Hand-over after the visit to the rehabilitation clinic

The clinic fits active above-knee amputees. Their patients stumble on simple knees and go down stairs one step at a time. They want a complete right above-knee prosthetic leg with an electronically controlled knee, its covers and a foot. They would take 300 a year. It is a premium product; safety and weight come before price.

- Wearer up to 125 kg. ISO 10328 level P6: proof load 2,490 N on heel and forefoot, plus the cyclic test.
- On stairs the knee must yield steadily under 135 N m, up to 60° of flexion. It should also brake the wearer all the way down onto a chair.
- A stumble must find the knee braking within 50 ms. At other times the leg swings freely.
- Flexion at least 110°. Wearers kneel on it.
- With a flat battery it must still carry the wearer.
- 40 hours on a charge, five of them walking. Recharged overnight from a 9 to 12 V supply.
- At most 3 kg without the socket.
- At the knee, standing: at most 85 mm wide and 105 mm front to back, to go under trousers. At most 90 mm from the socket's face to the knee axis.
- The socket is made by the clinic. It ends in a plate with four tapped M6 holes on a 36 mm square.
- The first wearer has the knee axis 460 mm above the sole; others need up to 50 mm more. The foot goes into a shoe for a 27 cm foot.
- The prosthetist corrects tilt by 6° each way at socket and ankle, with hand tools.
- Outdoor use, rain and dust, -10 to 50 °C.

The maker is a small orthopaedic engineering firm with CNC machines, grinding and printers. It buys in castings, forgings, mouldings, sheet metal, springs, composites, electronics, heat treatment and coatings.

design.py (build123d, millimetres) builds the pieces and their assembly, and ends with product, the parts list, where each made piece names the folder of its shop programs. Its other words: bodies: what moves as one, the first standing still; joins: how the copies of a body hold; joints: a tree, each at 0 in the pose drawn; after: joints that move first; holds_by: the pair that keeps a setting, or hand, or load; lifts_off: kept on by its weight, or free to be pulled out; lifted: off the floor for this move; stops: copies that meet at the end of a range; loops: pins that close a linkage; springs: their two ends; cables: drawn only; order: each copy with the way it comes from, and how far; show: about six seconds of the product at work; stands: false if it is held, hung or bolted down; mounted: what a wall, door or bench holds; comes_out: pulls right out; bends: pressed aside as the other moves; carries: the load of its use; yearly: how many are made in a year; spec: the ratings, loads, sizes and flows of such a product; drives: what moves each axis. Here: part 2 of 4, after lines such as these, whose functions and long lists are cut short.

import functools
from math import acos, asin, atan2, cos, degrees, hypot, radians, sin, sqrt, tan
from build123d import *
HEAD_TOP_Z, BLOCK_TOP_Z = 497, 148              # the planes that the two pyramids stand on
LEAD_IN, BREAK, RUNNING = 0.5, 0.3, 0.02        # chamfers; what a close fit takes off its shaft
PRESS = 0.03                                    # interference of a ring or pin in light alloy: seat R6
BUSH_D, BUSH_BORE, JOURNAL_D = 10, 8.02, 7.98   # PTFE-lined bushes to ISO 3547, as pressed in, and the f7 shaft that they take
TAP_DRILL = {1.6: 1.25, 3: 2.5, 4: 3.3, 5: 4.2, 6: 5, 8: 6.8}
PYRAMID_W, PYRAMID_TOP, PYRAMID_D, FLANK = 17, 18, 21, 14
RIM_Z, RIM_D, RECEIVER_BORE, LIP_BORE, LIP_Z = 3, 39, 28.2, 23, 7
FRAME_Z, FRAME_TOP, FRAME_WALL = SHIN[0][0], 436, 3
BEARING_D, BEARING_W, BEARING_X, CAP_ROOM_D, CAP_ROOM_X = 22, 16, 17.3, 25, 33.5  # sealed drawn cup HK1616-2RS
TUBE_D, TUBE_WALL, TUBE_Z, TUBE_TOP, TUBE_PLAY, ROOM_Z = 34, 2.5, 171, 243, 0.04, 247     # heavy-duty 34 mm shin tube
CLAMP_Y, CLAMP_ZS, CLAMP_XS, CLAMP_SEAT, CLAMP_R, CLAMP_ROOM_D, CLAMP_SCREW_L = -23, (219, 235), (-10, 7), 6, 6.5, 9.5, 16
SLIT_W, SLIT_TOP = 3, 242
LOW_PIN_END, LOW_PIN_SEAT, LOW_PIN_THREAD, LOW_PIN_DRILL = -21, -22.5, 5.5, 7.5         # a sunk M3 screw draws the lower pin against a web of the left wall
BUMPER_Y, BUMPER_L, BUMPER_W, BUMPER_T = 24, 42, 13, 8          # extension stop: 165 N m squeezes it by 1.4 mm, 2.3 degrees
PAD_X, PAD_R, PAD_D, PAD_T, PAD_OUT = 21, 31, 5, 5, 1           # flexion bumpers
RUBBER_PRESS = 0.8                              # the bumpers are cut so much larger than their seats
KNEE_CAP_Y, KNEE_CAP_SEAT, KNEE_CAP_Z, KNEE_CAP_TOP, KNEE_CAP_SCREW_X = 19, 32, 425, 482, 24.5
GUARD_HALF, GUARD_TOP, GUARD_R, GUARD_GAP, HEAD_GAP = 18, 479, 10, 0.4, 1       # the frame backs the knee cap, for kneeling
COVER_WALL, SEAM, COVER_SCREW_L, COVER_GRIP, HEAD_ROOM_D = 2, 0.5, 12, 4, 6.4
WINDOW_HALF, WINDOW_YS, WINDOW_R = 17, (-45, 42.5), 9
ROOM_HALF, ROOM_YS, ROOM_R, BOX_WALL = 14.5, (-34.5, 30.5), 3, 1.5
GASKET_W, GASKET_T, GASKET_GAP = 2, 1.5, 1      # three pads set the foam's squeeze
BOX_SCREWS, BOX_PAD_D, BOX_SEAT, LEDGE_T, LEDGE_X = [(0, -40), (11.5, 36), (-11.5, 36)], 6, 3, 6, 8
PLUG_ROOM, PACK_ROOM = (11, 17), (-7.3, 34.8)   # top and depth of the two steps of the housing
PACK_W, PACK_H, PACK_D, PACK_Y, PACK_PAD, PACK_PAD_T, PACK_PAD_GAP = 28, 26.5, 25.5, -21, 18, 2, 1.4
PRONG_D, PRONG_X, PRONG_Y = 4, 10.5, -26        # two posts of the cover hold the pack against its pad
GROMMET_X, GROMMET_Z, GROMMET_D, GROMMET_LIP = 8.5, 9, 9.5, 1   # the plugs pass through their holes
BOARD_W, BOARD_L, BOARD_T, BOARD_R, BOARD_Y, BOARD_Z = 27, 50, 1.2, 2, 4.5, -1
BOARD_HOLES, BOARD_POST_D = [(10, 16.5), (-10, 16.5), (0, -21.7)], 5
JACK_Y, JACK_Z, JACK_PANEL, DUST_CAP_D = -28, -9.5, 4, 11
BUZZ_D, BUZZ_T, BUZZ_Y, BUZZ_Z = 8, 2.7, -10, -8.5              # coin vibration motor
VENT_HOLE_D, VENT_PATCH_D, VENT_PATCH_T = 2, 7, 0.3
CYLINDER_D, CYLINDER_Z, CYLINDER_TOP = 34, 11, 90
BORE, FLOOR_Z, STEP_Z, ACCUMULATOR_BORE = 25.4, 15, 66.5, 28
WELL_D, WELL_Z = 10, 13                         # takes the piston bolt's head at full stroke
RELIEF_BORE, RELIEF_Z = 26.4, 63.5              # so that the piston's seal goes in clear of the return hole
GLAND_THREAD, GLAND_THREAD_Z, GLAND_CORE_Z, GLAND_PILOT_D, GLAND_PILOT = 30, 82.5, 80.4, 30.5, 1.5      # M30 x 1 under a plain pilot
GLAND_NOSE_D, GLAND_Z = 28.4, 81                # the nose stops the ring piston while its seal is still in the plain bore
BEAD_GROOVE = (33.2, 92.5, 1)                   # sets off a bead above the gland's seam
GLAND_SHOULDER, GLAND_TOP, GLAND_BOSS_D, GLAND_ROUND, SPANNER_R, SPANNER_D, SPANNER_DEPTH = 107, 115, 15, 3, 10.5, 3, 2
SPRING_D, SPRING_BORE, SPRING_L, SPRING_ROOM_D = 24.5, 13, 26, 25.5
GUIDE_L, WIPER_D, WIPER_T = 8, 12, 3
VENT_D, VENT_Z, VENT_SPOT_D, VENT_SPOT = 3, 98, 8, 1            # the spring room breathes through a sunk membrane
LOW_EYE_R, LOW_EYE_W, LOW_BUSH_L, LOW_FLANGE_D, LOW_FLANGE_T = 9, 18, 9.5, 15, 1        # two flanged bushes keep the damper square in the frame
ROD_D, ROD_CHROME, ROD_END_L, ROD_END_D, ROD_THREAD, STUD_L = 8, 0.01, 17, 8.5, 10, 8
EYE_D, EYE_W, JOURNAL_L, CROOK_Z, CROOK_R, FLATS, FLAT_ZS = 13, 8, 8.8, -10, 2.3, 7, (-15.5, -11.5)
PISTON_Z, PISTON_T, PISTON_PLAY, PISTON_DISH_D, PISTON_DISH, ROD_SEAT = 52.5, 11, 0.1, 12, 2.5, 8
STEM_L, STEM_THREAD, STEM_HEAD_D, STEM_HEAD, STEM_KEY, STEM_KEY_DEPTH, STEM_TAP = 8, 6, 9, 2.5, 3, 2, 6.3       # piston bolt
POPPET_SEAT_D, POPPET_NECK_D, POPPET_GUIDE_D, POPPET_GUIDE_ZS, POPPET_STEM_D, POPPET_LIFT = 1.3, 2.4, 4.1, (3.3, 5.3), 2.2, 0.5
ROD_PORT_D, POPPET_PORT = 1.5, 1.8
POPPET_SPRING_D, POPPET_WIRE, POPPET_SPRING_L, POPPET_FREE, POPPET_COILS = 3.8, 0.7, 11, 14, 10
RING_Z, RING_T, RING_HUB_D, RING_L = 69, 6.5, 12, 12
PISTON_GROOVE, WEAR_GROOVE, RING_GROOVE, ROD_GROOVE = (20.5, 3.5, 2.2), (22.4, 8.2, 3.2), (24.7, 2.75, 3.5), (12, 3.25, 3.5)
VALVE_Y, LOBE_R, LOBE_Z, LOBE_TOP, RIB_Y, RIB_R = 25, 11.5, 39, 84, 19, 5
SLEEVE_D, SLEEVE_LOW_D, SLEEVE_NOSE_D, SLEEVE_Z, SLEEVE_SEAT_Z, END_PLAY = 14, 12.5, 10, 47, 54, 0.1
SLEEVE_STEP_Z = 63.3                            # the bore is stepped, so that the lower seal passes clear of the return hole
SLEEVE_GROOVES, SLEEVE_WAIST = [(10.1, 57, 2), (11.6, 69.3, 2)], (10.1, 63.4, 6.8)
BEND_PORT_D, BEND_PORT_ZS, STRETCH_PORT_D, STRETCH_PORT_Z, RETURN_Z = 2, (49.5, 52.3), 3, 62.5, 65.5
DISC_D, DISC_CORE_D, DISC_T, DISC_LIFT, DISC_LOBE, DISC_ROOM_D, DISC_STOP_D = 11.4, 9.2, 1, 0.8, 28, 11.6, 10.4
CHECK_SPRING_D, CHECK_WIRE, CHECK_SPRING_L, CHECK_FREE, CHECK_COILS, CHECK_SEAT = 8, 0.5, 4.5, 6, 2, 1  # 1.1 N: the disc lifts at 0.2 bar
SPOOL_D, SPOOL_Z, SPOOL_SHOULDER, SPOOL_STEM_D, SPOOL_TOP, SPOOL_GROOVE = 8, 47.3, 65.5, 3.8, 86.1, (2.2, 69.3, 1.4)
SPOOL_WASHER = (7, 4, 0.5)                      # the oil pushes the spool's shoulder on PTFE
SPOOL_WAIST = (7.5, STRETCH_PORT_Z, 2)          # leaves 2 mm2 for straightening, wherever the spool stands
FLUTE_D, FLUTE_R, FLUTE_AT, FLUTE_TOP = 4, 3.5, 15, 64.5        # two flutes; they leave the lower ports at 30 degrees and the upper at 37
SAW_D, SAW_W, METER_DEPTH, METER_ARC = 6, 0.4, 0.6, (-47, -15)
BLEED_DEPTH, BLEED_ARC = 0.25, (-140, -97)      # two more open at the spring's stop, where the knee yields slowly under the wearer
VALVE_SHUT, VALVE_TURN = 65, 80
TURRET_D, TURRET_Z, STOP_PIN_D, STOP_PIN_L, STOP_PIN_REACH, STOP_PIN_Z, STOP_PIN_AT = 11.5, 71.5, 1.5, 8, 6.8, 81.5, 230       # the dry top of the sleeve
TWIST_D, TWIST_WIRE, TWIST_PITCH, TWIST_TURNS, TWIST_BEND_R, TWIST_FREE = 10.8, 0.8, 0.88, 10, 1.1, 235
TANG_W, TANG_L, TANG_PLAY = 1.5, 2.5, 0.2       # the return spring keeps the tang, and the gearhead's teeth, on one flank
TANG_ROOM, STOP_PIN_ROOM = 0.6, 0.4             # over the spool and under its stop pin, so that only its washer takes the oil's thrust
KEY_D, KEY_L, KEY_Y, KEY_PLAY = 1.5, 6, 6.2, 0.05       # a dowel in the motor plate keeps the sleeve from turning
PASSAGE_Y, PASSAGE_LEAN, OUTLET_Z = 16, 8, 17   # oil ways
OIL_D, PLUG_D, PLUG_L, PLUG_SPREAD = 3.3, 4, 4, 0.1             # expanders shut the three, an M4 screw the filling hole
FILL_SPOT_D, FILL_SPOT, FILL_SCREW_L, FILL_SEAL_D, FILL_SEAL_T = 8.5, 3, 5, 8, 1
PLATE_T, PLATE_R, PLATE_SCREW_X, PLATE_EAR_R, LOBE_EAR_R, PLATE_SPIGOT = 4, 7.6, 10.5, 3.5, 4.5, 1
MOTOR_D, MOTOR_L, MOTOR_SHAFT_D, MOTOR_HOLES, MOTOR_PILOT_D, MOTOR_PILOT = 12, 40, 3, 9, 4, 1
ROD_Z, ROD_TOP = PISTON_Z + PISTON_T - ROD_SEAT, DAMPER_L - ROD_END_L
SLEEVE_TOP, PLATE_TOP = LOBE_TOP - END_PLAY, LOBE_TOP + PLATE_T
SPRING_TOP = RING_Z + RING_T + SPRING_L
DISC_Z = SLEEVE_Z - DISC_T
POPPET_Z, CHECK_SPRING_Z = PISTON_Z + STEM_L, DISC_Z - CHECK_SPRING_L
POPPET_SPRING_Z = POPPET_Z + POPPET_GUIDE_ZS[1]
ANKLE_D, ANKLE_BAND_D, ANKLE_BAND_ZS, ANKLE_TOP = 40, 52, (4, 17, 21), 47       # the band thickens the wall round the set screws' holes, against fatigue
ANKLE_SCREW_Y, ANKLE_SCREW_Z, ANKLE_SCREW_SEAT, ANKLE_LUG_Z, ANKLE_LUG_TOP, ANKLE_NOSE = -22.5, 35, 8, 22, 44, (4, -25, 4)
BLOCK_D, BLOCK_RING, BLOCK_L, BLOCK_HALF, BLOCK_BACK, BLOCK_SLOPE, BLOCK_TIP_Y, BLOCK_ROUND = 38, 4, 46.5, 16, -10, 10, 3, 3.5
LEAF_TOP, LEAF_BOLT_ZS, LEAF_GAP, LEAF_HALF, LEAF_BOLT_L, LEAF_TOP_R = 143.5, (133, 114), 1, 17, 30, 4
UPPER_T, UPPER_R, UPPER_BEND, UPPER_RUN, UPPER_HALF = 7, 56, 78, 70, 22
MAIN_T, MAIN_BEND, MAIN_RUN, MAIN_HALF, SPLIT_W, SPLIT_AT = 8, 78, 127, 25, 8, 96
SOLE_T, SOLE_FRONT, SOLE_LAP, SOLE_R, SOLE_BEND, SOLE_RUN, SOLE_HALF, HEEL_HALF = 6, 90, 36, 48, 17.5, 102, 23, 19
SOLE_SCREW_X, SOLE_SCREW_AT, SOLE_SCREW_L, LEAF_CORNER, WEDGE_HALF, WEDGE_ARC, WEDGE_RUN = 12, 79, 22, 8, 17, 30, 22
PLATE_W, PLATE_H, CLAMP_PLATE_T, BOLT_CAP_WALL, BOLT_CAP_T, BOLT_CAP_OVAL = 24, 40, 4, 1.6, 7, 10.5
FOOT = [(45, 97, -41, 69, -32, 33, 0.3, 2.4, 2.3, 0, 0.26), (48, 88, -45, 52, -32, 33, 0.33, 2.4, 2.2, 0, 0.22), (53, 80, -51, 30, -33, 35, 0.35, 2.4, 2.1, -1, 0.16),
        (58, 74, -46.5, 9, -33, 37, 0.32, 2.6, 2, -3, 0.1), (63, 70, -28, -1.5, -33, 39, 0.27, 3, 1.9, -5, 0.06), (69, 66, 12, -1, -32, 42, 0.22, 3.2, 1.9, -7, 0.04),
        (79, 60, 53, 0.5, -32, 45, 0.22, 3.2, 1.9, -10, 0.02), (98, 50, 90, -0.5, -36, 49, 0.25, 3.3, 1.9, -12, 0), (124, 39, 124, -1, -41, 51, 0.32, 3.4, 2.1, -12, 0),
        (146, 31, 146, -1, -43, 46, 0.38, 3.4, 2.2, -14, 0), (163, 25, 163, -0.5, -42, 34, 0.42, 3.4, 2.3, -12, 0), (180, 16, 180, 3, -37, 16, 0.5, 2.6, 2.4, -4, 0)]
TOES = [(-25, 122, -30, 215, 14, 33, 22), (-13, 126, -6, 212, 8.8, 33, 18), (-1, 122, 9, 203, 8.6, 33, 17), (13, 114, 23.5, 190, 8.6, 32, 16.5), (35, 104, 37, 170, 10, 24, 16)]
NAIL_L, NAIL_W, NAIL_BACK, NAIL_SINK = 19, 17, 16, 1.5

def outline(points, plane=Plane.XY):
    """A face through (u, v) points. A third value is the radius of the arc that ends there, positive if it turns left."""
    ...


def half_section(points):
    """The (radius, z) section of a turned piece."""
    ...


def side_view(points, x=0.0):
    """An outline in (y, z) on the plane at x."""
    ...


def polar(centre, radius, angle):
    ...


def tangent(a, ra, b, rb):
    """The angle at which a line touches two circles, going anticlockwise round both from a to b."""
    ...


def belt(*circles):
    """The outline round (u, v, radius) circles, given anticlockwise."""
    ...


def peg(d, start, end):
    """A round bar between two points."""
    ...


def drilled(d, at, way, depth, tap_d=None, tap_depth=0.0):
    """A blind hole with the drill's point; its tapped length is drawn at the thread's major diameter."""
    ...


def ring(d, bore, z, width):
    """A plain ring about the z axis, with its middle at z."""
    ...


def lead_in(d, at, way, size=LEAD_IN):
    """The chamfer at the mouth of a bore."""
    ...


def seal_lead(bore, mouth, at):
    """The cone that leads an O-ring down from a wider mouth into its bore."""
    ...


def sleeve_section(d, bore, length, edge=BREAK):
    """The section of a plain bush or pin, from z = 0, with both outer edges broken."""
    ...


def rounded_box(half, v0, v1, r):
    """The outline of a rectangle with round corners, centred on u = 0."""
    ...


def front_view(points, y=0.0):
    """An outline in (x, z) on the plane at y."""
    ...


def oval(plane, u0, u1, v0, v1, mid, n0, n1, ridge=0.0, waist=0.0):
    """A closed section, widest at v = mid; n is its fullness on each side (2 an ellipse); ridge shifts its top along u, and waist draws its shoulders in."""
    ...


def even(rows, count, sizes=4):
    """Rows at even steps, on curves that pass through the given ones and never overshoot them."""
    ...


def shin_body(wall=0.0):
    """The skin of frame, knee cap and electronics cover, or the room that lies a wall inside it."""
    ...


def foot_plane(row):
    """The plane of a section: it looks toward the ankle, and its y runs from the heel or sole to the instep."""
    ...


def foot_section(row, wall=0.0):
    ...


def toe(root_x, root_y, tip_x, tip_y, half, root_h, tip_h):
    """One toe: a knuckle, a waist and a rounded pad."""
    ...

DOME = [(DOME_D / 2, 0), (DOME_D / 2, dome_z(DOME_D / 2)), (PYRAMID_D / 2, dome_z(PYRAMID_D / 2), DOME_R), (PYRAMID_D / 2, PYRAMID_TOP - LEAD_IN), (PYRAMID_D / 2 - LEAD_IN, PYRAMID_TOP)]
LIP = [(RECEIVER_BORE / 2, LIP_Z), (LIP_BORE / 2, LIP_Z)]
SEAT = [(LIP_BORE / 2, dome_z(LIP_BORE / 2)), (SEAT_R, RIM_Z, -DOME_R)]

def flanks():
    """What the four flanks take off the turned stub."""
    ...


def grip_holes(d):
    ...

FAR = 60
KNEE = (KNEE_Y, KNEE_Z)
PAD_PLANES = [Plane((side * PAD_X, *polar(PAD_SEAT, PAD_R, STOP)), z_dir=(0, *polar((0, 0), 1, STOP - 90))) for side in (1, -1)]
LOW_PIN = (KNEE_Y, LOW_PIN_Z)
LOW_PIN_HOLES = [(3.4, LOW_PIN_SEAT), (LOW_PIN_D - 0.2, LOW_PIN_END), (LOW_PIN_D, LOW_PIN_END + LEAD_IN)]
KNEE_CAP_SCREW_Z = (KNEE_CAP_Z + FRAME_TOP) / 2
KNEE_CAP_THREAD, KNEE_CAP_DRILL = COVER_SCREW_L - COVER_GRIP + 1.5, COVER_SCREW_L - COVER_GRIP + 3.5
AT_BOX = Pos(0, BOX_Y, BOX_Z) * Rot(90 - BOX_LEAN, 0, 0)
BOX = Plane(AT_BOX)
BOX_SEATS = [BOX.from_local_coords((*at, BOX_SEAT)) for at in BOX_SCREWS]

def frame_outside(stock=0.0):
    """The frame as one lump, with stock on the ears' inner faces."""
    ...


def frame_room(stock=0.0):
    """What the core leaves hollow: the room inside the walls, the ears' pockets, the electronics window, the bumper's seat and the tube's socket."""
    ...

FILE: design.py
def make_shin_frame():
    outside, room = frame_outside(), frame_room()
    with BuildPart() as p:
        add(outside)
        add(room, mode=Mode.SUBTRACT)
        # bearing seats and lower pin, in line
        add([peg(BEARING_D - PRESS, (-FAR, *KNEE), (FAR, *KNEE)), *(peg(d, (x, *LOW_PIN), (FAR, *LOW_PIN)) for d, x in LOW_PIN_HOLES)], mode=Mode.SUBTRACT)
        add(peg(HEAD_ROOM_D, (-FAR, *LOW_PIN), (LOW_PIN_SEAT, *LOW_PIN)), mode=Mode.SUBTRACT)
        for side in (1, -1):
            add([peg(CAP_ROOM_D, (side * CAP_ROOM_X, *KNEE), (side * FAR, *KNEE)), lead_in(BEARING_D - PRESS, (side * CAP_ROOM_X, *KNEE), (-side, 0, 0))], mode=Mode.SUBTRACT)
        # tube clamp
        add([peg(TUBE_D + TUBE_PLAY, (0, 0, FRAME_Z), (0, 0, TUBE_TOP)), lead_in(TUBE_D + TUBE_PLAY, (0, 0, FRAME_Z), (0, 0, 1))], mode=Mode.SUBTRACT)
        extrude(front_view(rounded_box(SLIT_W / 2, FRAME_Z - SLIT_W, SLIT_TOP, SLIT_W / 2)), FAR, dir=(0, -1, 0), mode=Mode.SUBTRACT)
        for z in CLAMP_ZS:
            add(clamp_holes(CLAMP_SEAT, CLAMP_Y, z), mode=Mode.SUBTRACT)
        # bumpers and covers
        add([drilled(PAD_D, pad.origin, -pad.z_dir, PAD_T - PAD_OUT) for pad in PAD_PLANES], mode=Mode.SUBTRACT)
        add([drilled(TAP_DRILL[3], (x, KNEE_CAP_SEAT, KNEE_CAP_SCREW_Z), (0, -1, 0), KNEE_CAP_DRILL, 3, KNEE_CAP_THREAD) for x in (KNEE_CAP_SCREW_X, -KNEE_CAP_SCREW_X)], mode=Mode.SUBTRACT)
        add([peg(3, seat, seat + BOX.z_dir * LEDGE_T) for seat in BOX_SEATS], mode=Mode.SUBTRACT)
    return p.part


def clamp_holes(seat, y, z):
    """Counterbore, clearance hole and M5 thread of a screw that draws a slit shut."""
    return [peg(CLAMP_ROOM_D, (seat, y, z), (FAR, y, z)), peg(5.5, (0, y, z), (seat, y, z)), peg(5, (-FAR, y, z), (0, y, z))]


def make_knee_cap():
    skin, room = shin_body(), shin_body(COVER_WALL)
    low, step = KNEE_CAP_Z + SEAM, FRAME_TOP + SEAM
    with BuildPart() as hollow:
        add(room)
        with Locations(*((side * (GUARD_HALF + SEAM + FAR / 2), 0, FRAME_TOP - 1) for side in (1, -1))):        # a block for each screw
            Box(FAR, 2 * FAR, FAR, align=(Align.CENTER, Align.CENTER, Align.MAX), mode=Mode.SUBTRACT)
    with BuildPart() as p:
        add(skin)
        extrude(side_view([(KNEE_CAP_SEAT, low), (FAR, low), (FAR, KNEE_CAP_TOP), (KNEE_CAP_Y + 12, KNEE_CAP_TOP), (KNEE_CAP_Y, KNEE_CAP_TOP - 12, 12), (KNEE_CAP_Y, step), (KNEE_CAP_SEAT, step)]), FAR, both=True, mode=Mode.INTERSECT)
        add(hollow.part, mode=Mode.SUBTRACT)
        for x in (KNEE_CAP_SCREW_X, -KNEE_CAP_SCREW_X):
            with Locations(Plane((x, FAR, KNEE_CAP_SCREW_Z), z_dir=(0, 1, 0))):
                CounterBoreHole(1.7, HEAD_ROOM_D / 2, FAR - KNEE_CAP_SEAT - COVER_GRIP, FAR)
    return p.part


BOX_OUTLINE = rounded_box(WINDOW_HALF - SEAM, WINDOW_YS[0] + SEAM, WINDOW_YS[1] - SEAM, WINDOW_R - SEAM)
BOX_ROOM = rounded_box(ROOM_HALF, *ROOM_YS, ROOM_R)
GASKET = rounded_box(ROOM_HALF + GASKET_W, ROOM_YS[0] - GASKET_W, ROOM_YS[1] + GASKET_W, ROOM_R + GASKET_W)
BOARD_SCREWS = [(-x, y + BOARD_Y) for x, y in BOARD_HOLES]      # the board's face looks forward
BOX_SCREW_Z, PACK_Z = BOX_SEAT + LEDGE_T - COVER_SCREW_L, PACK_ROOM[1] - PACK_PAD_GAP - PACK_D
GROMMETS = [Plane((side * GROMMET_X, PLUG_ROOM[0], GROMMET_Z), (side, 0, 0), (0, 1, 0)) for side in (1, -1)]
BOX_VENT = Plane((0, ROOM_YS[0] - BOX_WALL, PACK_Z + PACK_D / 2), (1, 0, 0), (0, -1, 0))


def make_electronics_cover():
    skin, room = (AT_BOX.inverse() * shin_body(wall) for wall in (0.0, COVER_WALL))
    with BuildPart() as hollow:
        add(room)
        extrude(outline(BOX_ROOM), FAR, dir=(0, 0, -1), mode=Mode.INTERSECT)
        posts = [*((BOARD_POST_D, at, BOARD_Z - BOARD_T) for at in BOARD_SCREWS), (BUZZ_D + 1, (0, BUZZ_Y), BUZZ_Z), (DUST_CAP_D + 4, (0, JACK_Y), JACK_Z + JACK_PANEL)]
        add([peg(d, (*at, z), (*at, -FAR)) for d, at, z in posts], mode=Mode.SUBTRACT)
    with BuildPart() as p:
        add(skin)
        extrude(outline(BOX_OUTLINE), FAR, dir=(0, 0, -1), mode=Mode.INTERSECT)
        add(hollow.part, mode=Mode.SUBTRACT)
        add([peg(PRONG_D, (x, PRONG_Y, JACK_Z + 2), (x, PRONG_Y, PACK_Z)) for x in (PRONG_X, -PRONG_X)])
        with Locations(Plane((0, 0, -FAR), (-1, 0, 0), (0, 0, -1))):
            with Locations(*BOX_SCREWS):
                CounterBoreHole(1.7, HEAD_ROOM_D / 2, FAR + BOX_SCREW_Z, FAR)
            with Locations((0, JACK_Y)):
                CounterBoreHole(4.15, DUST_CAP_D / 2 + BREAK, FAR + JACK_Z, FAR)
        add([peg(1.8, (*at, BOARD_Z), (*at, BOARD_Z - 7.2)) for at in BOARD_SCREWS], mode=Mode.SUBTRACT)
    return p.part


def housing_steps(wall):
    """The housing's room, grown by a wall: shallow behind the board, deeper over its plugs, deepest round the pack."""
    half, low = ROOM_HALF + wall, ROOM_YS[0] - wall
    with BuildPart() as p:
        extrude(outline(rounded_box(half, low, PACK_ROOM[0] + wall, ROOM_R + wall)), PACK_ROOM[1] + wall, dir=(0, 0, 1))
        fillet(p.edges().group_by(Axis.Z)[-1], ROOM_R + wall - 0.5)
        extrude(outline(rounded_box(half, PACK_Y, PLUG_ROOM[0] + wall, 0.5 + wall)), PLUG_ROOM[1] + wall, dir=(0, 0, 1))
        extrude(outline(rounded_box(half, low, ROOM_YS[1] + wall, ROOM_R + wall)), BOX_SEAT - BOX_WALL + wall, dir=(0, 0, 1))
    return p.part


def make_electronics_housing():
    outside, room = housing_steps(BOX_WALL), housing_steps(0)
    with BuildPart() as p:
        add(outside)
        split(bisect_by=Plane.XY.offset(GASKET_GAP))
        extrude(outline(BOX_OUTLINE, Plane.XY.offset(GASKET_GAP)), BOX_SEAT - GASKET_GAP, dir=(0, 0, 1))
        add([peg(BOX_PAD_D, (*at, 0), (*at, GASKET_GAP)) for at in BOX_SCREWS])
        add(room, mode=Mode.SUBTRACT)
        with Locations(Plane.XY.offset(BOX_SEAT)), Locations(*BOX_SCREWS):
            Hole(1.7, BOX_SEAT)
        add([peg(d, at.origin - at.z_dir * BOX_WALL, at.origin + at.z_dir * BOX_WALL) for d, at in (*((GROMMET_D, at) for at in GROMMETS), (VENT_HOLE_D, BOX_VENT))], mode=Mode.SUBTRACT)
    return p.part


def make_cover_gasket():
    with BuildPart() as p:
        extrude(outline(GASKET), GASKET_T, dir=(0, 0, 1))
        extrude(outline(BOX_ROOM), GASKET_T, dir=(0, 0, 1), mode=Mode.SUBTRACT)
    return p.part


PACK_PAD_OUTLINE = rounded_box(PACK_PAD / 2, -PACK_PAD / 2, PACK_PAD / 2, 2)


def make_pack_pad():
    with BuildPart() as p:
        extrude(outline(PACK_PAD_OUTLINE), PACK_PAD_T, dir=(0, 0, 1))
    return p.part


def make_extension_bumper():
    with BuildPart() as p:
        with BuildSketch():
            SlotOverall(BUMPER_L + RUBBER_PRESS, BUMPER_W + RUBBER_PRESS)
        extrude(amount=BUMPER_T)
    return p.part


def make_flexion_bumper():
    with BuildPart() as p:
        with BuildSketch():
            Circle((PAD_D + RUBBER_PRESS) / 2)
        extrude(amount=PAD_T)
    return p.part


def make_control_board():
    with BuildPart() as p:
        with BuildSketch():
            RectangleRounded(BOARD_W, BOARD_L, BOARD_R)
            with Locations(*BOARD_HOLES):
                Circle(1.2, mode=Mode.SUBTRACT)
        extrude(amount=BOARD_T)
    return p.part


# ================================================================ damper
# Bending the knee drives oil from under the piston through the riser, the sleeve's lower ports and the spool's flutes to the room above it.
# Straightening sends it back through the upper ports, which then throttle it, and past the check disc under the sleeve.
# The sprung ring piston takes up the rod's volume and drives the rod out. A relief valve in the rod caps the pressure, also near the dead centre.
BARREL, PLATE_SCREWS = (0, 0, CYLINDER_D / 2), [(side * PLATE_SCREW_X, VALVE_Y) for side in (1, -1)]
LOBE = belt(BARREL, (*PLATE_SCREWS[0], LOBE_EAR_R), (0, VALVE_Y, LOBE_R), (*PLATE_SCREWS[1], LOBE_EAR_R))
RIB = belt(BARREL, (0, RIB_Y, RIB_R))
LOW_EYE = [(-LOW_EYE_R, CYLINDER_Z), (-LOW_EYE_R, 0), (0, -LOW_EYE_R, LOW_EYE_R), (LOW_EYE_R, 0, LOW_EYE_R), (LOW_EYE_R, CYLINDER_Z)]
# oil ways: mouth, direction, depth
OIL_WAYS = [((0, PASSAGE_Y, CYLINDER_Z), (0, sin(radians(PASSAGE_LEAN)), cos(radians(PASSAGE_LEAN))), DISC_Z - DISC_LIFT - CYLINDER_Z - 0.7),
            ((0, RIB_Y + RIB_R, OUTLET_Z), (0, -1, 0), RIB_Y + RIB_R - BORE / 2 + 1),
            ((0, VALVE_Y + LOBE_R, RETURN_Z), (0, -1, 0), VALVE_Y + LOBE_R - BORE / 2 + 1)]
FILL_X = FILL_SPOT - PLATE_SCREW_X - LOBE_EAR_R
PLATE_THREAD, PLATE_DRILL = 7.5, 9.5
# diameter and floor of each step, and for each O-ring its bore, the mouth of its lead-in and where that lies
MAIN_BORES = [(WELL_D, WELL_Z), (BORE, FLOOR_Z), (RELIEF_BORE, RELIEF_Z), (ACCUMULATOR_BORE, STEP_Z), (GLAND_THREAD - 1, GLAND_CORE_Z), (GLAND_THREAD, GLAND_THREAD_Z - LEAD_IN),
              (GLAND_PILOT_D, CYLINDER_TOP - GLAND_PILOT - LEAD_IN)]
VALVE_BORES = [(CHECK_SPRING_D + 0.4, CHECK_SPRING_Z), (DISC_STOP_D, CHECK_SPRING_Z + CHECK_SEAT), (DISC_ROOM_D, DISC_Z - DISC_LIFT), (SLEEVE_LOW_D, SLEEVE_SEAT_Z), (SLEEVE_D, SLEEVE_STEP_Z)]
SEAL_LEADS = [(BORE, RELIEF_BORE, (0, 0, RELIEF_Z)), (ACCUMULATOR_BORE, GLAND_THREAD - 1, (0, 0, GLAND_CORE_Z)),
              (SLEEVE_LOW_D, SLEEVE_D, (0, VALVE_Y, SLEEVE_STEP_Z)), (SLEEVE_D, SLEEVE_D + 1, (0, VALVE_Y, LOBE_TOP))]


def make_cylinder():
    with BuildPart() as p:
        extrude(outline(RIB, Plane.XY.offset(CYLINDER_Z)), LOBE_Z - CYLINDER_Z, dir=(0, 0, 1))
        extrude(outline(LOBE, Plane.XY.offset(LOBE_Z)), LOBE_TOP - LOBE_Z, dir=(0, 0, 1))
        add(peg(CYLINDER_D, (0, 0, LOBE_TOP), (0, 0, CYLINDER_TOP)))
        extrude(side_view(LOW_EYE), LOW_EYE_W / 2, both=True)
        add([peg(BUSH_D, (-FAR, 0, 0), (FAR, 0, 0)), *(lead_in(BUSH_D, (side * LOW_EYE_W / 2, 0, 0), (-side, 0, 0)) for side in (1, -1))], mode=Mode.SUBTRACT)
        for y, top, bores in ((0, CYLINDER_TOP, MAIN_BORES), (VALVE_Y, LOBE_TOP, VALVE_BORES)):
            with Locations((0, y, top)):
                for d, z in bores:
                    Hole(d / 2, top - z)
        add([lead_in(GLAND_PILOT_D, (0, 0, CYLINDER_TOP), (0, 0, -1), BREAK), *(seal_lead(*lead) for lead in SEAL_LEADS)], mode=Mode.SUBTRACT)
        add([drilled(TAP_DRILL[3], (*at, LOBE_TOP), (0, 0, -1), PLATE_DRILL, 3, PLATE_THREAD) for at in PLATE_SCREWS], mode=Mode.SUBTRACT)
        for mouth, way, depth in OIL_WAYS:
            add([drilled(d, Vector(mouth) - Vector(way), way, deep + 1) for d, deep in ((OIL_D, depth), (PLUG_D, PLUG_L))], mode=Mode.SUBTRACT)
        add([peg(d, (-FAR, VALVE_Y, RETURN_Z), (x, VALVE_Y, RETURN_Z)) for d, x in ((FILL_SPOT_D, FILL_X), (PLUG_D, 0))], mode=Mode.SUBTRACT)
    return p.part


GLAND_SPIGOT = [(GLAND_NOSE_D / 2 - BREAK, GLAND_Z), (GLAND_NOSE_D / 2, GLAND_Z + BREAK), (GLAND_NOSE_D / 2, GLAND_THREAD_Z - LEAD_IN), (GLAND_THREAD / 2, GLAND_THREAD_Z + BREAK), (GLAND_THREAD / 2, CYLINDER_TOP - GLAND_PILOT),
                (GLAND_PILOT_D / 2 - RUNNING, CYLINDER_TOP - GLAND_PILOT + BREAK), (GLAND_PILOT_D / 2 - RUNNING, CYLINDER_TOP)]
GLAND_OUTSIDE = [(CYLINDER_D / 2 - LEAD_IN, CYLINDER_TOP), (CYLINDER_D / 2, CYLINDER_TOP + LEAD_IN), (CYLINDER_D / 2, GLAND_SHOULDER - GLAND_ROUND), (CYLINDER_D / 2 - GLAND_ROUND, GLAND_SHOULDER, GLAND_ROUND),
                 (GLAND_BOSS_D / 2 + 1, GLAND_SHOULDER), (GLAND_BOSS_D / 2, GLAND_SHOULDER + 1, -1), (GLAND_BOSS_D / 2, GLAND_TOP - 1), (GLAND_BOSS_D / 2 - 1, GLAND_TOP, 1)]
GLAND_RELIEF = (GLAND_THREAD - 1.4, CYLINDER_TOP - GLAND_PILOT - 0.75, 1.5)
ROD_HOLE_D, VENT_X = ROD_D + 0.5, VENT_SPOT - CYLINDER_D / 2
GLAND_INSIDE = [(WIPER_D / 2, GLAND_TOP), (WIPER_D / 2, GLAND_TOP - WIPER_T), (ROD_HOLE_D / 2, GLAND_TOP - WIPER_T), (ROD_HOLE_D / 2, SPRING_TOP + GUIDE_L), (BUSH_D / 2, SPRING_TOP + GUIDE_L),
                (BUSH_D / 2, SPRING_TOP + BREAK), (BUSH_D / 2 + BREAK, SPRING_TOP), (SPRING_ROOM_D / 2, SPRING_TOP), (SPRING_ROOM_D / 2, GLAND_Z + BREAK), (SPRING_ROOM_D / 2 + BREAK, GLAND_Z)]


def make_gland():
    with BuildPart() as p:
        revolve(half_section([*GLAND_SPIGOT, *GLAND_OUTSIDE, *GLAND_INSIDE]), Axis.Z)
        add([ring(GLAND_THREAD, *GLAND_RELIEF), ring(CYLINDER_D, *BEAD_GROOVE)], mode=Mode.SUBTRACT)
        add([drilled(SPANNER_D, (0, y, GLAND_SHOULDER), (0, 0, -1), SPANNER_DEPTH) for y in (SPANNER_R, -SPANNER_R)], mode=Mode.SUBTRACT)       # for a pin spanner
        add([peg(d, (x, 0, VENT_Z), (-FAR, 0, VENT_Z)) for d, x in ((VENT_D, 0), (VENT_SPOT_D, VENT_X))], mode=Mode.SUBTRACT)
    return p.part


def barrel(d, length, edge=LEAD_IN):
    """The outside of a plain round piece, from z = 0."""
    return [(d / 2 - edge, 0), (d / 2, edge), (d / 2, length - edge), (d / 2 - edge, length)]


RING_D, RING_BORE = ACCUMULATOR_BORE - PISTON_PLAY, ROD_D + PISTON_PLAY
RING_OUTSIDE = [*barrel(RING_D, RING_T, BREAK), (RING_HUB_D / 2, RING_T), *barrel(RING_HUB_D, RING_L)[2:]]


def make_accumulator_piston():
    with BuildPart() as p:
        revolve(half_section([(RING_BORE / 2, 0), *RING_OUTSIDE, (RING_BORE / 2, RING_L)]), Axis.Z)
        add([ring(RING_D, *RING_GROOVE), ring(ROD_GROOVE[0], RING_BORE, *ROD_GROOVE[1:])], mode=Mode.SUBTRACT)
    return p.part


def coil(d, wire, length):
    with BuildPart() as p:
        with BuildSketch():
            Circle(d / 2)
            Circle(d / 2 - wire, mode=Mode.SUBTRACT)
        extrude(amount=length)
    return p.part


PISTON_D, PISTON_HOLE_D = BORE - PISTON_PLAY, 5.2


def make_piston():
    with BuildPart() as p:
        revolve(half_section([(0, 0), *barrel(PISTON_D, PISTON_T, BREAK), (0, PISTON_T)]), Axis.Z)
        add([ring(PISTON_D, *PISTON_GROOVE), ring(PISTON_D, *WEAR_GROOVE), peg(PISTON_DISH_D, (0, 0, PISTON_T - PISTON_DISH), (0, 0, PISTON_T))], mode=Mode.SUBTRACT)
        with Locations((0, 0, PISTON_T)):
            CounterBoreHole(PISTON_HOLE_D / 2, ROD_D / 2 + RUNNING, ROD_SEAT, PISTON_T)
    return p.part


STEM = [(1.9, STEM_L), (2.5, STEM_L - 0.6), (2.5, 0), (STEM_HEAD_D / 2, 0), (STEM_HEAD_D / 2, -STEM_HEAD)]


def make_piston_bolt():
    """It clamps the piston to the rod, and its bore ends in the relief valve's seat."""
    with BuildPart() as p:
        revolve(half_section([(POPPET_SEAT_D / 2, STEM_L), *STEM, (POPPET_SEAT_D / 2, -STEM_HEAD)]), Axis.Z)
        add(drilled(STEM_KEY, (0, 0, -STEM_HEAD), (0, 0, 1), STEM_KEY_DEPTH + 0.7), mode=Mode.SUBTRACT)
        with BuildSketch(Plane.XY.offset(-STEM_HEAD)):
            RegularPolygon(STEM_KEY / 2 + 0.02, 6, major_radius=False)
        extrude(amount=STEM_KEY_DEPTH, mode=Mode.SUBTRACT)
    return p.part


# From the cone, which lies on the seat at z = 0: a neck under the rod's ports, the guide, and a stem that ends the lift.
POPPET_CONE, POPPET_L = (POPPET_NECK_D - POPPET_SEAT_D) / 2, POPPET_GUIDE_ZS[1] + POPPET_SPRING_L - POPPET_LIFT
POPPET = [(POPPET_SEAT_D / 2 - POPPET_CONE, -POPPET_CONE), (POPPET_NECK_D / 2, POPPET_CONE), (POPPET_NECK_D / 2, POPPET_GUIDE_ZS[0]),
          *((POPPET_GUIDE_D / 2, z) for z in POPPET_GUIDE_ZS), (POPPET_STEM_D / 2, POPPET_GUIDE_ZS[1]), (POPPET_STEM_D / 2, POPPET_L)]


def make_relief_poppet():
    with BuildPart() as p:
        revolve(half_section([(0, -POPPET_CONE), *POPPET, (0, POPPET_L)]), Axis.Z)
    return p.part


def make_relief_spring():
    return coil(POPPET_SPRING_D, POPPET_WIRE, POPPET_SPRING_L)


ROD_L, ROD_DRILL, ROD_GROUND = round(ROD_TOP - ROD_Z, 2), ROD_THREAD + 2.5, JOURNAL_D - 2 * ROD_CHROME
ROD_HOLLOW, ROD_PORT_Z = POPPET_SPRING_Z + POPPET_SPRING_L - ROD_Z, POPPET_Z + POPPET_PORT - ROD_Z


def make_piston_rod():
    with BuildPart() as p:
        revolve(sleeve_section(ROD_GROUND, 0, ROD_L), Axis.Z)
        add(drilled(TAP_DRILL[5], (0, 0, ROD_L), (0, 0, -1), ROD_DRILL, 5, ROD_THREAD), mode=Mode.SUBTRACT)
        add([peg(d, (0, 0, 0), (0, 0, depth)) for d, depth in ((5, STEM_TAP), (TAP_DRILL[5], ROD_HOLLOW))], mode=Mode.SUBTRACT)
        add(peg(ROD_PORT_D, (-FAR, 0, ROD_PORT_Z), (FAR, 0, ROD_PORT_Z)), mode=Mode.SUBTRACT)
    return p.part


STUD = [(1.9, -ROD_END_L - STUD_L), (2.5, 0.6 - ROD_END_L - STUD_L), (2.5, -ROD_END_L)]
SHANK = [(ROD_END_D / 2 - BREAK, -ROD_END_L), (ROD_END_D / 2, BREAK - ROD_END_L), (ROD_END_D / 2, CROOK_Z)]
STUD_RELIEF = (3.9, -ROD_END_L - 0.75, 1.5)
_crook = (sqrt((EYE_D / 2 + CROOK_R) ** 2 - (CROOK_Z + CROOK_R) ** 2), CROOK_Z + CROOK_R)
_nape = tangent((0, 0), EYE_D / 2, (-ROD_END_D / 2, CROOK_Z), 0)
# The neck is crooked to the rear, so that it clears the head's hub.
EYE = [(_crook[0], CROOK_Z), (*polar((0, 0), EYE_D / 2, degrees(atan2(_crook[1], _crook[0]))), -CROOK_R), (*polar((0, 0), EYE_D / 2, 60), EYE_D / 2), (*polar((0, 0), EYE_D / 2, _nape), EYE_D / 2), (-ROD_END_D / 2, CROOK_Z)]


def make_rod_end():
    with BuildPart() as p:
        revolve(half_section([(0, STUD[0][1]), *STUD, *SHANK, (0, CROOK_Z)]), Axis.Z)
        add(ring(5, *STUD_RELIEF), mode=Mode.SUBTRACT)
        extrude(side_view(EYE), EYE_W / 2, both=True)
        add([peg(BUSH_D, (-FAR, 0, 0), (FAR, 0, 0)), lead_in(BUSH_D, (EYE_W / 2, 0, 0), (-1, 0, 0), BREAK)], mode=Mode.SUBTRACT)
        with Locations(*((side * (FLATS + ROD_END_D) / 2, 0, sum(FLAT_ZS) / 2) for side in (1, -1))):       # spanner flats
            Box(ROD_END_D, ROD_END_D, FLAT_ZS[1] - FLAT_ZS[0], mode=Mode.SUBTRACT)
    return p.part


SLEEVE_FIT, SLEEVE_LOW_FIT, SLEEVE_SHOULDER = SLEEVE_D - 2 * RUNNING, SLEEVE_LOW_D - 2 * RUNNING, SLEEVE_WAIST[1] + SLEEVE_WAIST[2] / 2
SLEEVE_ROOF, STEM_MOUTH_D, STEM_LEAD = SPOOL_SHOULDER + SPOOL_WASHER[2] + END_PLAY, SPOOL_STEM_D + 0.8, 30

def sleeve_outside(stock=0.0):
    """The nose with the lower ports, and two lands, each led in at 45 degrees."""
    nose, low, high = SLEEVE_NOSE_D / 2, SLEEVE_LOW_FIT / 2 + stock, SLEEVE_FIT / 2 + stock
    return [(nose - BREAK, SLEEVE_Z), (nose, SLEEVE_Z + BREAK), (nose, SLEEVE_SEAT_Z), (low - stock - 0.2, SLEEVE_SEAT_Z), (low, SLEEVE_SEAT_Z + 0.2 + stock), (low, SLEEVE_SHOULDER + stock),
            (high, SLEEVE_SHOULDER + stock + high - low), (high, SLEEVE_TOP - BREAK - stock), (SLEEVE_FIT / 2 - BREAK, SLEEVE_TOP)]


def beside_pin(angle, along, aside):
    return polar(polar((0, 0), along, angle), aside, angle + 90)


# One slot takes the return spring's leg below and the motor plate's dowel above. The stop pin swings in a notch of the rim.
KEY_SLOT_W, KEY_SLOT_Z, NOTCH_Z = KEY_D + KEY_PLAY, TURRET_Z - 0.4, STOP_PIN_Z - STOP_PIN_D / 2 - STOP_PIN_ROOM
NOTCH = [beside_pin(STOP_PIN_AT + VALVE_TURN, SLEEVE_D, STOP_PIN_D / 2), beside_pin(STOP_PIN_AT + VALVE_TURN, SPOOL_D / 2, STOP_PIN_D / 2),
         beside_pin(STOP_PIN_AT, SPOOL_D / 2, -STOP_PIN_D / 2), beside_pin(STOP_PIN_AT, SLEEVE_D, -STOP_PIN_D / 2)]
SLEEVE_PORTS = [*((BEND_PORT_D, z) for z in BEND_PORT_ZS), (STRETCH_PORT_D, STRETCH_PORT_Z)]


def make_valve_sleeve():
    lead = (STEM_MOUTH_D - SPOOL_STEM_D) / 2 / tan(radians(STEM_LEAD))
    inside = [(TURRET_D / 2 + BREAK, SLEEVE_TOP), (TURRET_D / 2, SLEEVE_TOP - BREAK), (TURRET_D / 2, TURRET_Z), (SPOOL_STEM_D / 2, TURRET_Z), (SPOOL_STEM_D / 2, SLEEVE_ROOF + lead),
              (STEM_MOUTH_D / 2, SLEEVE_ROOF), (SPOOL_D / 2, SLEEVE_ROOF), (SPOOL_D / 2, SLEEVE_Z)]
    with BuildPart() as p:
        revolve(half_section([*sleeve_outside(), *inside]), Axis.Z)
        add([ring(SLEEVE_D, *groove) for groove in (*SLEEVE_GROOVES, SLEEVE_WAIST)], mode=Mode.SUBTRACT)
        add([peg(d, (-FAR, 0, z), (FAR, 0, z)) for d, z in SLEEVE_PORTS], mode=Mode.SUBTRACT)
        extrude(front_view(rounded_box(KEY_SLOT_W / 2, KEY_SLOT_Z, SLEEVE_TOP + KEY_D, KEY_SLOT_W / 2), TURRET_D / 2 - BREAK), SLEEVE_D, dir=(0, 1, 0), mode=Mode.SUBTRACT)
        extrude(outline(NOTCH, Plane.XY.offset(NOTCH_Z)), SLEEVE_TOP - NOTCH_Z, dir=(0, 0, 1), mode=Mode.SUBTRACT)
    return p.part


SPOOL_FIT, SPOOL_STEM_FIT, TANG_SLOT = SPOOL_D - RUNNING, SPOOL_STEM_D - 3 * RUNNING, TANG_W + TANG_PLAY


def spool_outside(stock=0.0):
    body, stem = SPOOL_FIT / 2, SPOOL_STEM_FIT / 2
    return [(stem - BREAK, SPOOL_TOP), (stem + stock, SPOOL_TOP - BREAK - stock), (stem + stock, SPOOL_SHOULDER), (body - LEAD_IN, SPOOL_SHOULDER), (body + stock, SPOOL_SHOULDER - LEAD_IN - stock),
            (body + stock, SPOOL_Z + BREAK + stock), (body - BREAK, SPOOL_Z)]


def sawn_floors(turn):
    """The floors of one flute's tapered metering groove, and of the even bleed groove, which ends in the saw's run-out; both anticlockwise."""
    r, floor, end = SPOOL_FIT / 2, SPOOL_FIT / 2 - BLEED_DEPTH, turn + BLEED_ARC[1]
    return ([polar((0, 0), r, turn + METER_ARC[0]), (*polar((0, 0), r - METER_DEPTH, turn + METER_ARC[1]), r)],
            [polar((0, 0), floor, turn + BLEED_ARC[0]), (*polar((0, 0), floor, end), floor), (*polar(polar((0, 0), floor + SAW_D / 2, end), SAW_D / 2, end + 150), -SAW_D / 2)])


def make_valve_spool():
    with BuildPart() as p:
        revolve(half_section([(0, SPOOL_TOP), *spool_outside(), (0, SPOOL_Z)]), Axis.Z)
        add([ring(SPOOL_D, *groove) for groove in (SPOOL_GROOVE, SPOOL_WAIST)], mode=Mode.SUBTRACT)
        with BuildSketch(Plane.XY.offset(SPOOL_Z)), PolarLocations(FLUTE_R, 2, FLUTE_AT):
            Circle(FLUTE_D / 2)
        extrude(amount=FLUTE_TOP - SPOOL_Z, mode=Mode.SUBTRACT)
        for floor in (*sawn_floors(0), *sawn_floors(180)):
            beyond = [(2 * x, 2 * y) for x, y, *_ in (floor[-1], floor[0])]
            extrude(outline([*floor, *beyond], Plane.XY.offset(BEND_PORT_ZS[0])), SAW_W / 2, both=True, mode=Mode.SUBTRACT)
        add(peg(STOP_PIN_D, *((*polar((0, 0), reach, STOP_PIN_AT), STOP_PIN_Z) for reach in (-SPOOL_D, SPOOL_D))), mode=Mode.SUBTRACT)
        with Locations((0, 0, SPOOL_TOP)):
            Box(SPOOL_D, TANG_SLOT, TANG_L, align=(Align.CENTER, Align.CENTER, Align.MAX), mode=Mode.SUBTRACT)
    return p.part


# The return spring is wound left-handed, so that opening the valve tightens it. Its lower leg lies on the wall of the sleeve's slot, its upper leg stands behind the stop pin.
TWIST_R, TWIST_X, TWIST_Z = (TWIST_D - TWIST_WIRE) / 2, (KEY_SLOT_W - TWIST_WIRE) / 2, TURRET_Z + TWIST_WIRE / 2
TWIST_START = degrees(acos((TWIST_X + TWIST_BEND_R) / (TWIST_R + TWIST_BEND_R)))
TWIST_END = STOP_PIN_AT - degrees(asin((STOP_PIN_D + TWIST_WIRE) / 2 / hypot(TWIST_R, TWIST_BEND_R)) - atan2(TWIST_BEND_R, TWIST_R))
TWIST_SWEEP = TWIST_START - TWIST_END + 360 * TWIST_TURNS
TWIST_TOP = TWIST_Z + TWIST_PITCH * TWIST_SWEEP / 360
TWIST_ROOT = (TWIST_X, polar((0, 0), TWIST_R + TWIST_BEND_R, TWIST_START)[1], TWIST_Z)
TWIST_TIPS = [(TWIST_X, STOP_PIN_REACH, TWIST_Z), (*beside_pin(TWIST_END, TWIST_R, -TWIST_BEND_R), LOBE_TOP - PLATE_SPIGOT - 0.2)]


def make_return_spring():
    low, high = (*polar((0, 0), TWIST_R, TWIST_START), TWIST_Z), (*polar((0, 0), TWIST_R, TWIST_END), TWIST_TOP)
    knee = (*TWIST_TIPS[1][:2], TWIST_TOP + TWIST_BEND_R)
    legs = [Wire([Edge.make_line(TWIST_TIPS[0], TWIST_ROOT), Edge.make_tangent_arc(TWIST_ROOT, (0, -1, 0), low)]),
            Wire([Edge.make_line(TWIST_TIPS[1], knee), Edge.make_tangent_arc(knee, (0, 0, -1), high)])]
    with BuildPart() as p:
        add(ring(TWIST_D + 2 * RUNNING, TWIST_D - 2 * TWIST_WIRE - 2 * RUNNING, (TWIST_Z + TWIST_TOP) / 2, TWIST_TOP - TWIST_Z + TWIST_WIRE + 2 * RUNNING))
        for leg in legs:
            add(Solid.sweep(Face(Wire.make_circle(TWIST_WIRE / 2, Plane(leg @ 0, z_dir=leg % 0))), leg))
    return p.part


CHECK_DISC = [point for at in (90, 210, 330) for point in (polar((0, 0), DISC_D / 2, at - DISC_LOBE / 2), (*polar((0, 0), DISC_D / 2, at + DISC_LOBE / 2), DISC_D / 2),
                                                           polar((0, 0), DISC_CORE_D / 2, at + DISC_LOBE), (*polar((0, 0), DISC_CORE_D / 2, at + 120 - DISC_LOBE), DISC_CORE_D / 2))]


def make_check_disc():
    """Three lobes guide it, and the oil passes between them."""
    with BuildPart() as p:
        extrude(outline(CHECK_DISC), DISC_T, dir=(0, 0, 1))
    return p.part


def make_check_spring():
    return coil(CHECK_SPRING_D, CHECK_WIRE, CHECK_SPRING_L)


MOTOR_PLATE = belt((PLATE_SCREW_X, 0, PLATE_EAR_R), (0, 0, PLATE_R), (-PLATE_SCREW_X, 0, PLATE_EAR_R), (0, 0, PLATE_R))
MOTOR_SCREW_ROOM, PLATE_SPIGOT_D = (3.2, 1.8), TURRET_D - 2 * RUNNING


def make_motor_plate():
    """Its spigot in the sleeve and its bore round the motor's pilot set the motor on the spool's axis."""
    with BuildPart() as p:
        extrude(outline(MOTOR_PLATE), PLATE_T, dir=(0, 0, 1))
        add(peg(PLATE_SPIGOT_D, (0, 0, -PLATE_SPIGOT), (0, 0, 0)))
        with Locations((0, 0, PLATE_T)):
            Hole(MOTOR_PILOT_D / 2, PLATE_T + PLATE_SPIGOT)
            with GridLocations(2 * PLATE_SCREW_X, 0, 2, 1):
                Hole(1.7, PLATE_T)
            with Locations((0, KEY_Y)):
                Hole((KEY_D + KEY_PLAY) / 2, PLATE_T + PLATE_SPIGOT)
        add(lead_in(MOTOR_PILOT_D, (0, 0, PLATE_T), (0, 0, -1), BREAK), mode=Mode.SUBTRACT)
        with Locations(Plane((0, 0, -PLATE_SPIGOT), (1, 0, 0), (0, 0, -1))), GridLocations(MOTOR_HOLES, 0, 2, 1):
            CounterBoreHole(0.9, MOTOR_SCREW_ROOM[0] / 2, MOTOR_SCREW_ROOM[1] + PLATE_SPIGOT, PLATE_T + PLATE_SPIGOT)
    return p.part


# ================================================================ shin tube and ankle
def make_shin_tube():
    """Plain tube, which the prosthetist cuts to the wearer's length."""
    with BuildPart() as p:
        revolve(sleeve_section(TUBE_D, TUBE_D - 2 * TUBE_WALL, TUBE_TOP - TUBE_Z, LEAD_IN), Axis.Z)
    return p.part


TUBE_SEAT = TUBE_Z - BLOCK_TOP_Z
ANKLE_FOOT = [(ANKLE_BAND_D / 2 - 1, RIM_Z), (ANKLE_BAND_D / 2, ANKLE_BAND_ZS[0]), (ANKLE_BAND_D / 2, ANKLE_BAND_ZS[1]), (ANKLE_D / 2, ANKLE_BAND_ZS[2])]
ANKLE_BEVEL = [(ANKLE_D / 2 + LEAD_IN + rise, ANKLE_LUG_Z + rise) for rise in (0, ANKLE_D / 4)]       # the lug's underside rises at 45 degrees
ANKLE_MOUTH = [(ANKLE_D / 2, ANKLE_TOP - 1), (ANKLE_D / 2 - 1, ANKLE_TOP)]
ANKLE_SOCKET = [((TUBE_D + TUBE_PLAY) / 2 + LEAD_IN, ANKLE_TOP), ((TUBE_D + TUBE_PLAY) / 2, ANKLE_TOP - LEAD_IN), ((TUBE_D + TUBE_PLAY) / 2, TUBE_SEAT), (RECEIVER_BORE / 2, TUBE_SEAT)]
ANKLE_LUG = belt((0, 0, ANKLE_D / 2), (-ANKLE_NOSE[0], *ANKLE_NOSE[1:]), ANKLE_NOSE)


def make_ankle_adapter():
    with BuildPart() as p:
        revolve(half_section([(0, RIM_Z), *ANKLE_FOOT, *ANKLE_MOUTH, (0, ANKLE_TOP)]), Axis.Z)
        extrude(outline(ANKLE_LUG, Plane.XY.offset(ANKLE_LUG_Z)), ANKLE_LUG_TOP - ANKLE_LUG_Z, dir=(0, 0, 1))
        revolve(half_section([*ANKLE_BEVEL, (ANKLE_BEVEL[1][0], ANKLE_LUG_Z)]), Axis.Z, mode=Mode.SUBTRACT)
        revolve(half_section([(0, ANKLE_TOP), *ANKLE_SOCKET, *LIP, *SEAT, (0, RIM_Z)]), Axis.Z, mode=Mode.SUBTRACT)
        extrude(front_view(rounded_box(SLIT_W / 2, TUBE_SEAT + 1, ANKLE_TOP + SLIT_W, SLIT_W / 2)), FAR, dir=(0, -1, 0), mode=Mode.SUBTRACT)
        add([*grip_holes(ANKLE_BAND_D), *clamp_holes(ANKLE_SCREW_SEAT, ANKLE_SCREW_Y, ANKLE_SCREW_Z)], mode=Mode.SUBTRACT)
    return p.part


# ================================================================ foot
BLOCK_RIM = [(BLOCK_D / 2, -BLOCK_L), (BLOCK_D / 2, DOME[1][1] - 0.7 * BLOCK_ROUND), (*DOME[1], BLOCK_ROUND)]


def make_foot_block():
    with BuildPart() as p:
        revolve(half_section([(0, -BLOCK_L), *BLOCK_RIM, *DOME[2:], (0, PYRAMID_TOP)]), Axis.Z)
        add(flanks(), mode=Mode.SUBTRACT)
        with BuildSketch(Plane.XY.offset(-BLOCK_RING)):
            Rectangle(FAR, FAR)
            with Locations((0, BLOCK_BACK)):
                Rectangle(2 * BLOCK_HALF, FAR, align=(Align.CENTER, Align.MIN), mode=Mode.SUBTRACT)
        extrude(amount=-BLOCK_L, mode=Mode.SUBTRACT)
        extrude(side_view([(BLOCK_TIP_Y, -BLOCK_L), (FAR, -BLOCK_L), (FAR, -BLOCK_SLOPE), (BLOCK_D / 2, -BLOCK_SLOPE)]), FAR, both=True, mode=Mode.SUBTRACT)
        add([peg(8, (0, -FAR, z - BLOCK_TOP_Z), (0, FAR, z - BLOCK_TOP_Z)) for z in LEAF_BOLT_ZS], mode=Mode.SUBTRACT)
    return p.part


def leaf_planes(start, first, bend, radius):
    """A leaf lies on two planes, with one bend between them. The second has its origin where the bend ends; both run along their y."""
    hinge = Axis(start.from_local_coords((0, first, radius)), start.x_dir)
    c, s = cos(radians(bend)), sin(radians(bend))
    return hinge, Plane(start.from_local_coords((0, first + radius * s, radius * (1 - c))), start.x_dir, start.z_dir * c - start.y_dir * s)


def leaf_tip(half, tip_half, run):
    """The outline of a leaf's widening or narrowing run, with round corners at its tip."""
    side = tangent((half, 0), 0, (tip_half - LEAF_CORNER, run - LEAF_CORNER), LEAF_CORNER)
    x, y = polar((tip_half - LEAF_CORNER, run - LEAF_CORNER), LEAF_CORNER, side)
    return [(half, 0), (x, y), (tip_half - LEAF_CORNER, run, LEAF_CORNER), (LEAF_CORNER - tip_half, run), (-x, y, LEAF_CORNER), (-half, 0)]


def leaf(start, thickness, half, first, radius, bend, run, tip_half):
    """A strip that runs straight, curves toward its upper face on the inner radius, and widens or narrows to its tip."""
    hinge, second = leaf_planes(start, first, bend, radius + thickness)
    with BuildPart() as p:
        extrude(outline([*rounded_box(half, 0, first, LEAF_TOP_R)[:2], (half, first), (-half, first), *rounded_box(half, 0, first, LEAF_TOP_R)[-2:]], start), thickness, dir=start.z_dir)
        add(Solid.revolve(Face(Wire.make_polygon([start.from_local_coords((x, first, z)) for x, z in ((-half, 0), (half, 0), (half, thickness), (-half, thickness))])), bend, hinge))
        extrude(outline(leaf_tip(half, tip_half, run), second), thickness, dir=second.z_dir)
    return p.part


LEAF_DROP = LEAF_TOP - BLOCK_TOP_Z + BLOCK_L
MAIN_Y, MAIN_R = BLOCK_BACK - UPPER_T - LEAF_GAP - MAIN_T, UPPER_R + UPPER_T + LEAF_GAP
UPPER_START = Plane((0, BLOCK_BACK - UPPER_T, LEAF_TOP), (1, 0, 0), (0, 1, 0))
MAIN_START = Plane((0, MAIN_Y, LEAF_TOP), (1, 0, 0), (0, 1, 0))
MAIN_HINGE, MAIN_PLANE = leaf_planes(MAIN_START, LEAF_DROP, MAIN_BEND, MAIN_R + MAIN_T)
SOLE_START = Plane(MAIN_PLANE.from_local_coords((0, SOLE_FRONT, 0)), (1, 0, 0), -MAIN_PLANE.z_dir)
SOLE_PLANE = leaf_planes(SOLE_START, SOLE_LAP, SOLE_BEND, SOLE_R + SOLE_T)[1]
UPPER_LEAF = (UPPER_START, UPPER_T, LEAF_HALF, LEAF_DROP, UPPER_R, UPPER_BEND, UPPER_RUN, UPPER_HALF)
MAIN_LEAF = (MAIN_START, MAIN_T, LEAF_HALF, LEAF_DROP, MAIN_R, MAIN_BEND, MAIN_RUN, MAIN_HALF)
SOLE_LEAF = (SOLE_START, SOLE_T, SOLE_HALF, SOLE_LAP, SOLE_R, SOLE_BEND, SOLE_RUN, HEEL_HALF)
SOLE_SCREWS = [MAIN_PLANE.from_local_coords((x, SOLE_SCREW_AT, 0)) for x in (SOLE_SCREW_X, -SOLE_SCREW_X)]
LEAF_BOLT_Z, LEAF_BOLT_PITCH = sum(LEAF_BOLT_ZS) / 2, LEAF_BOLT_ZS[0] - LEAF_BOLT_ZS[1]


def leaf_bolt_holes():
    return [peg(8.5, (0, -FAR, z), (0, 0, z)) for z in LEAF_BOLT_ZS]


def make_upper_leaf():
    strip = leaf(*UPPER_LEAF)
    with BuildPart() as p:
        add(strip)
        add(leaf_bolt_holes(), mode=Mode.SUBTRACT)
    return p.part


def make_main_leaf():
    strip = leaf(*MAIN_LEAF)
    with BuildPart() as p:
        add(strip)
        add([*leaf_bolt_holes(), *(peg(5.5, at, at + MAIN_PLANE.z_dir * MAIN_T) for at in SOLE_SCREWS)], mode=Mode.SUBTRACT)
        extrude(outline(rounded_box(SPLIT_W / 2, SPLIT_AT, MAIN_RUN + SPLIT_W, SPLIT_W / 2), MAIN_PLANE), MAIN_T, dir=MAIN_PLANE.z_dir, mode=Mode.SUBTRACT)       # split toe, so that the foot can roll
    return p.part


def make_sole_leaf():
    strip = leaf(*SOLE_LEAF)
    with BuildPart() as p:
        add(strip)
        add([peg(5.5, at, at + SOLE_START.z_dir * SOLE_T) for at in SOLE_SCREWS], mode=Mode.SUBTRACT)
    return p.part


def bolted_plate(half, height, thickness):
    with BuildPart() as p:
        with BuildSketch():
            RectangleRounded(2 * half, height, 4)
            with GridLocations(0, LEAF_BOLT_PITCH, 1, 2):
                Circle(8.5 / 2, mode=Mode.SUBTRACT)
        extrude(amount=thickness)
    return p.part


def make_leaf_spacer():
    return bolted_plate(LEAF_HALF - 1, PLATE_H, LEAF_GAP)


def make_clamp_plate():
    return bolted_plate(PLATE_W / 2, PLATE_H, CLAMP_PLATE_T)


def make_bolt_cap():
    with BuildPart() as p:
        with BuildSketch():
            RectangleRounded(PLATE_W + 2 * BOLT_CAP_WALL + 0.2, PLATE_H + 2 * BOLT_CAP_WALL + 0.2, 4 + BOLT_CAP_WALL)
        extrude(amount=BOLT_CAP_T)
        fillet(p.edges().group_by(Axis.Z)[-1], 2)
        with BuildSketch(Plane.XY.offset(BOLT_CAP_T)):
            SlotCenterToCenter(LEAF_BOLT_PITCH, 19, rotation=90)
        extrude(amount=BOLT_CAP_OVAL - BOLT_CAP_T)
        fillet(p.edges().group_by(Axis.Z)[-1], 3)
        with BuildSketch():
            RectangleRounded(PLATE_W + 0.2, PLATE_H + 0.2, 4)
        extrude(amount=CLAMP_PLATE_T, mode=Mode.SUBTRACT)
        with BuildSketch():
            SlotCenterToCenter(LEAF_BOLT_PITCH, 14.6, rotation=90)
        extrude(amount=CLAMP_PLATE_T + 4.8, mode=Mode.SUBTRACT)
    return p.part


def make_heel_wedge():
    centre, outer = (MAIN_HINGE.position.Y, MAIN_HINGE.position.Z), MAIN_R + MAIN_T
    yz = lambda v: (v.Y, v.Z)
    back, front = polar(centre, outer, 180 + MAIN_BEND - WEDGE_ARC), yz(MAIN_PLANE.from_local_coords((0, WEDGE_RUN, 0)))
    on_sole = lambda q: yz(SOLE_PLANE.from_local_coords((0, SOLE_PLANE.to_local_coords(Vector(0, *q)).Y, 0)))
    with BuildPart() as p:
        extrude(side_view([on_sole(back), on_sole(front), front, yz(MAIN_PLANE.origin), (*back, -outer)]), WEDGE_HALF, both=True)
    return p.part


# The lofts begin above the rim, and are cut off there.
FOOT_ROWS = even([[a + 1.3 * (a - b) * (k < 4) for k, (a, b) in enumerate(zip(*FOOT[:2]))], *FOOT], 32)
RIM = foot_plane(FOOT[0])


def nail(tip_x, tip_y, tip_h):
    """A low oval pad on the big toe."""
    rows = [(Plane.XY.offset(z), share * NAIL_W / 2, share * NAIL_L / 2) for z, share in ((-3, 1), (0, 1), (1.2, 0.8), (1.8, 0.45))]
    return Pos(tip_x + 1, tip_y - NAIL_BACK, tip_h - NAIL_SINK) * Rot(-12, 0, 0) * Solid.make_loft([oval(plane, -w, w, -h, h, 0, 2.4, 2.2) for plane, w, h in rows])


@functools.cache
def foot_outside():
    """The foot with its toes and the big toe's nail."""
    body, toes = Solid.make_loft([foot_section(row) for row in FOOT_ROWS]), [toe(*row) for row in TOES]
    with BuildPart() as p:
        add(body)
        split(bisect_by=RIM, keep=Keep.BOTTOM)
        for one in (*toes, nail(*TOES[0][2:4], TOES[0][6])):
            add(one)
        split(bisect_by=Plane.XY)
    return p.part
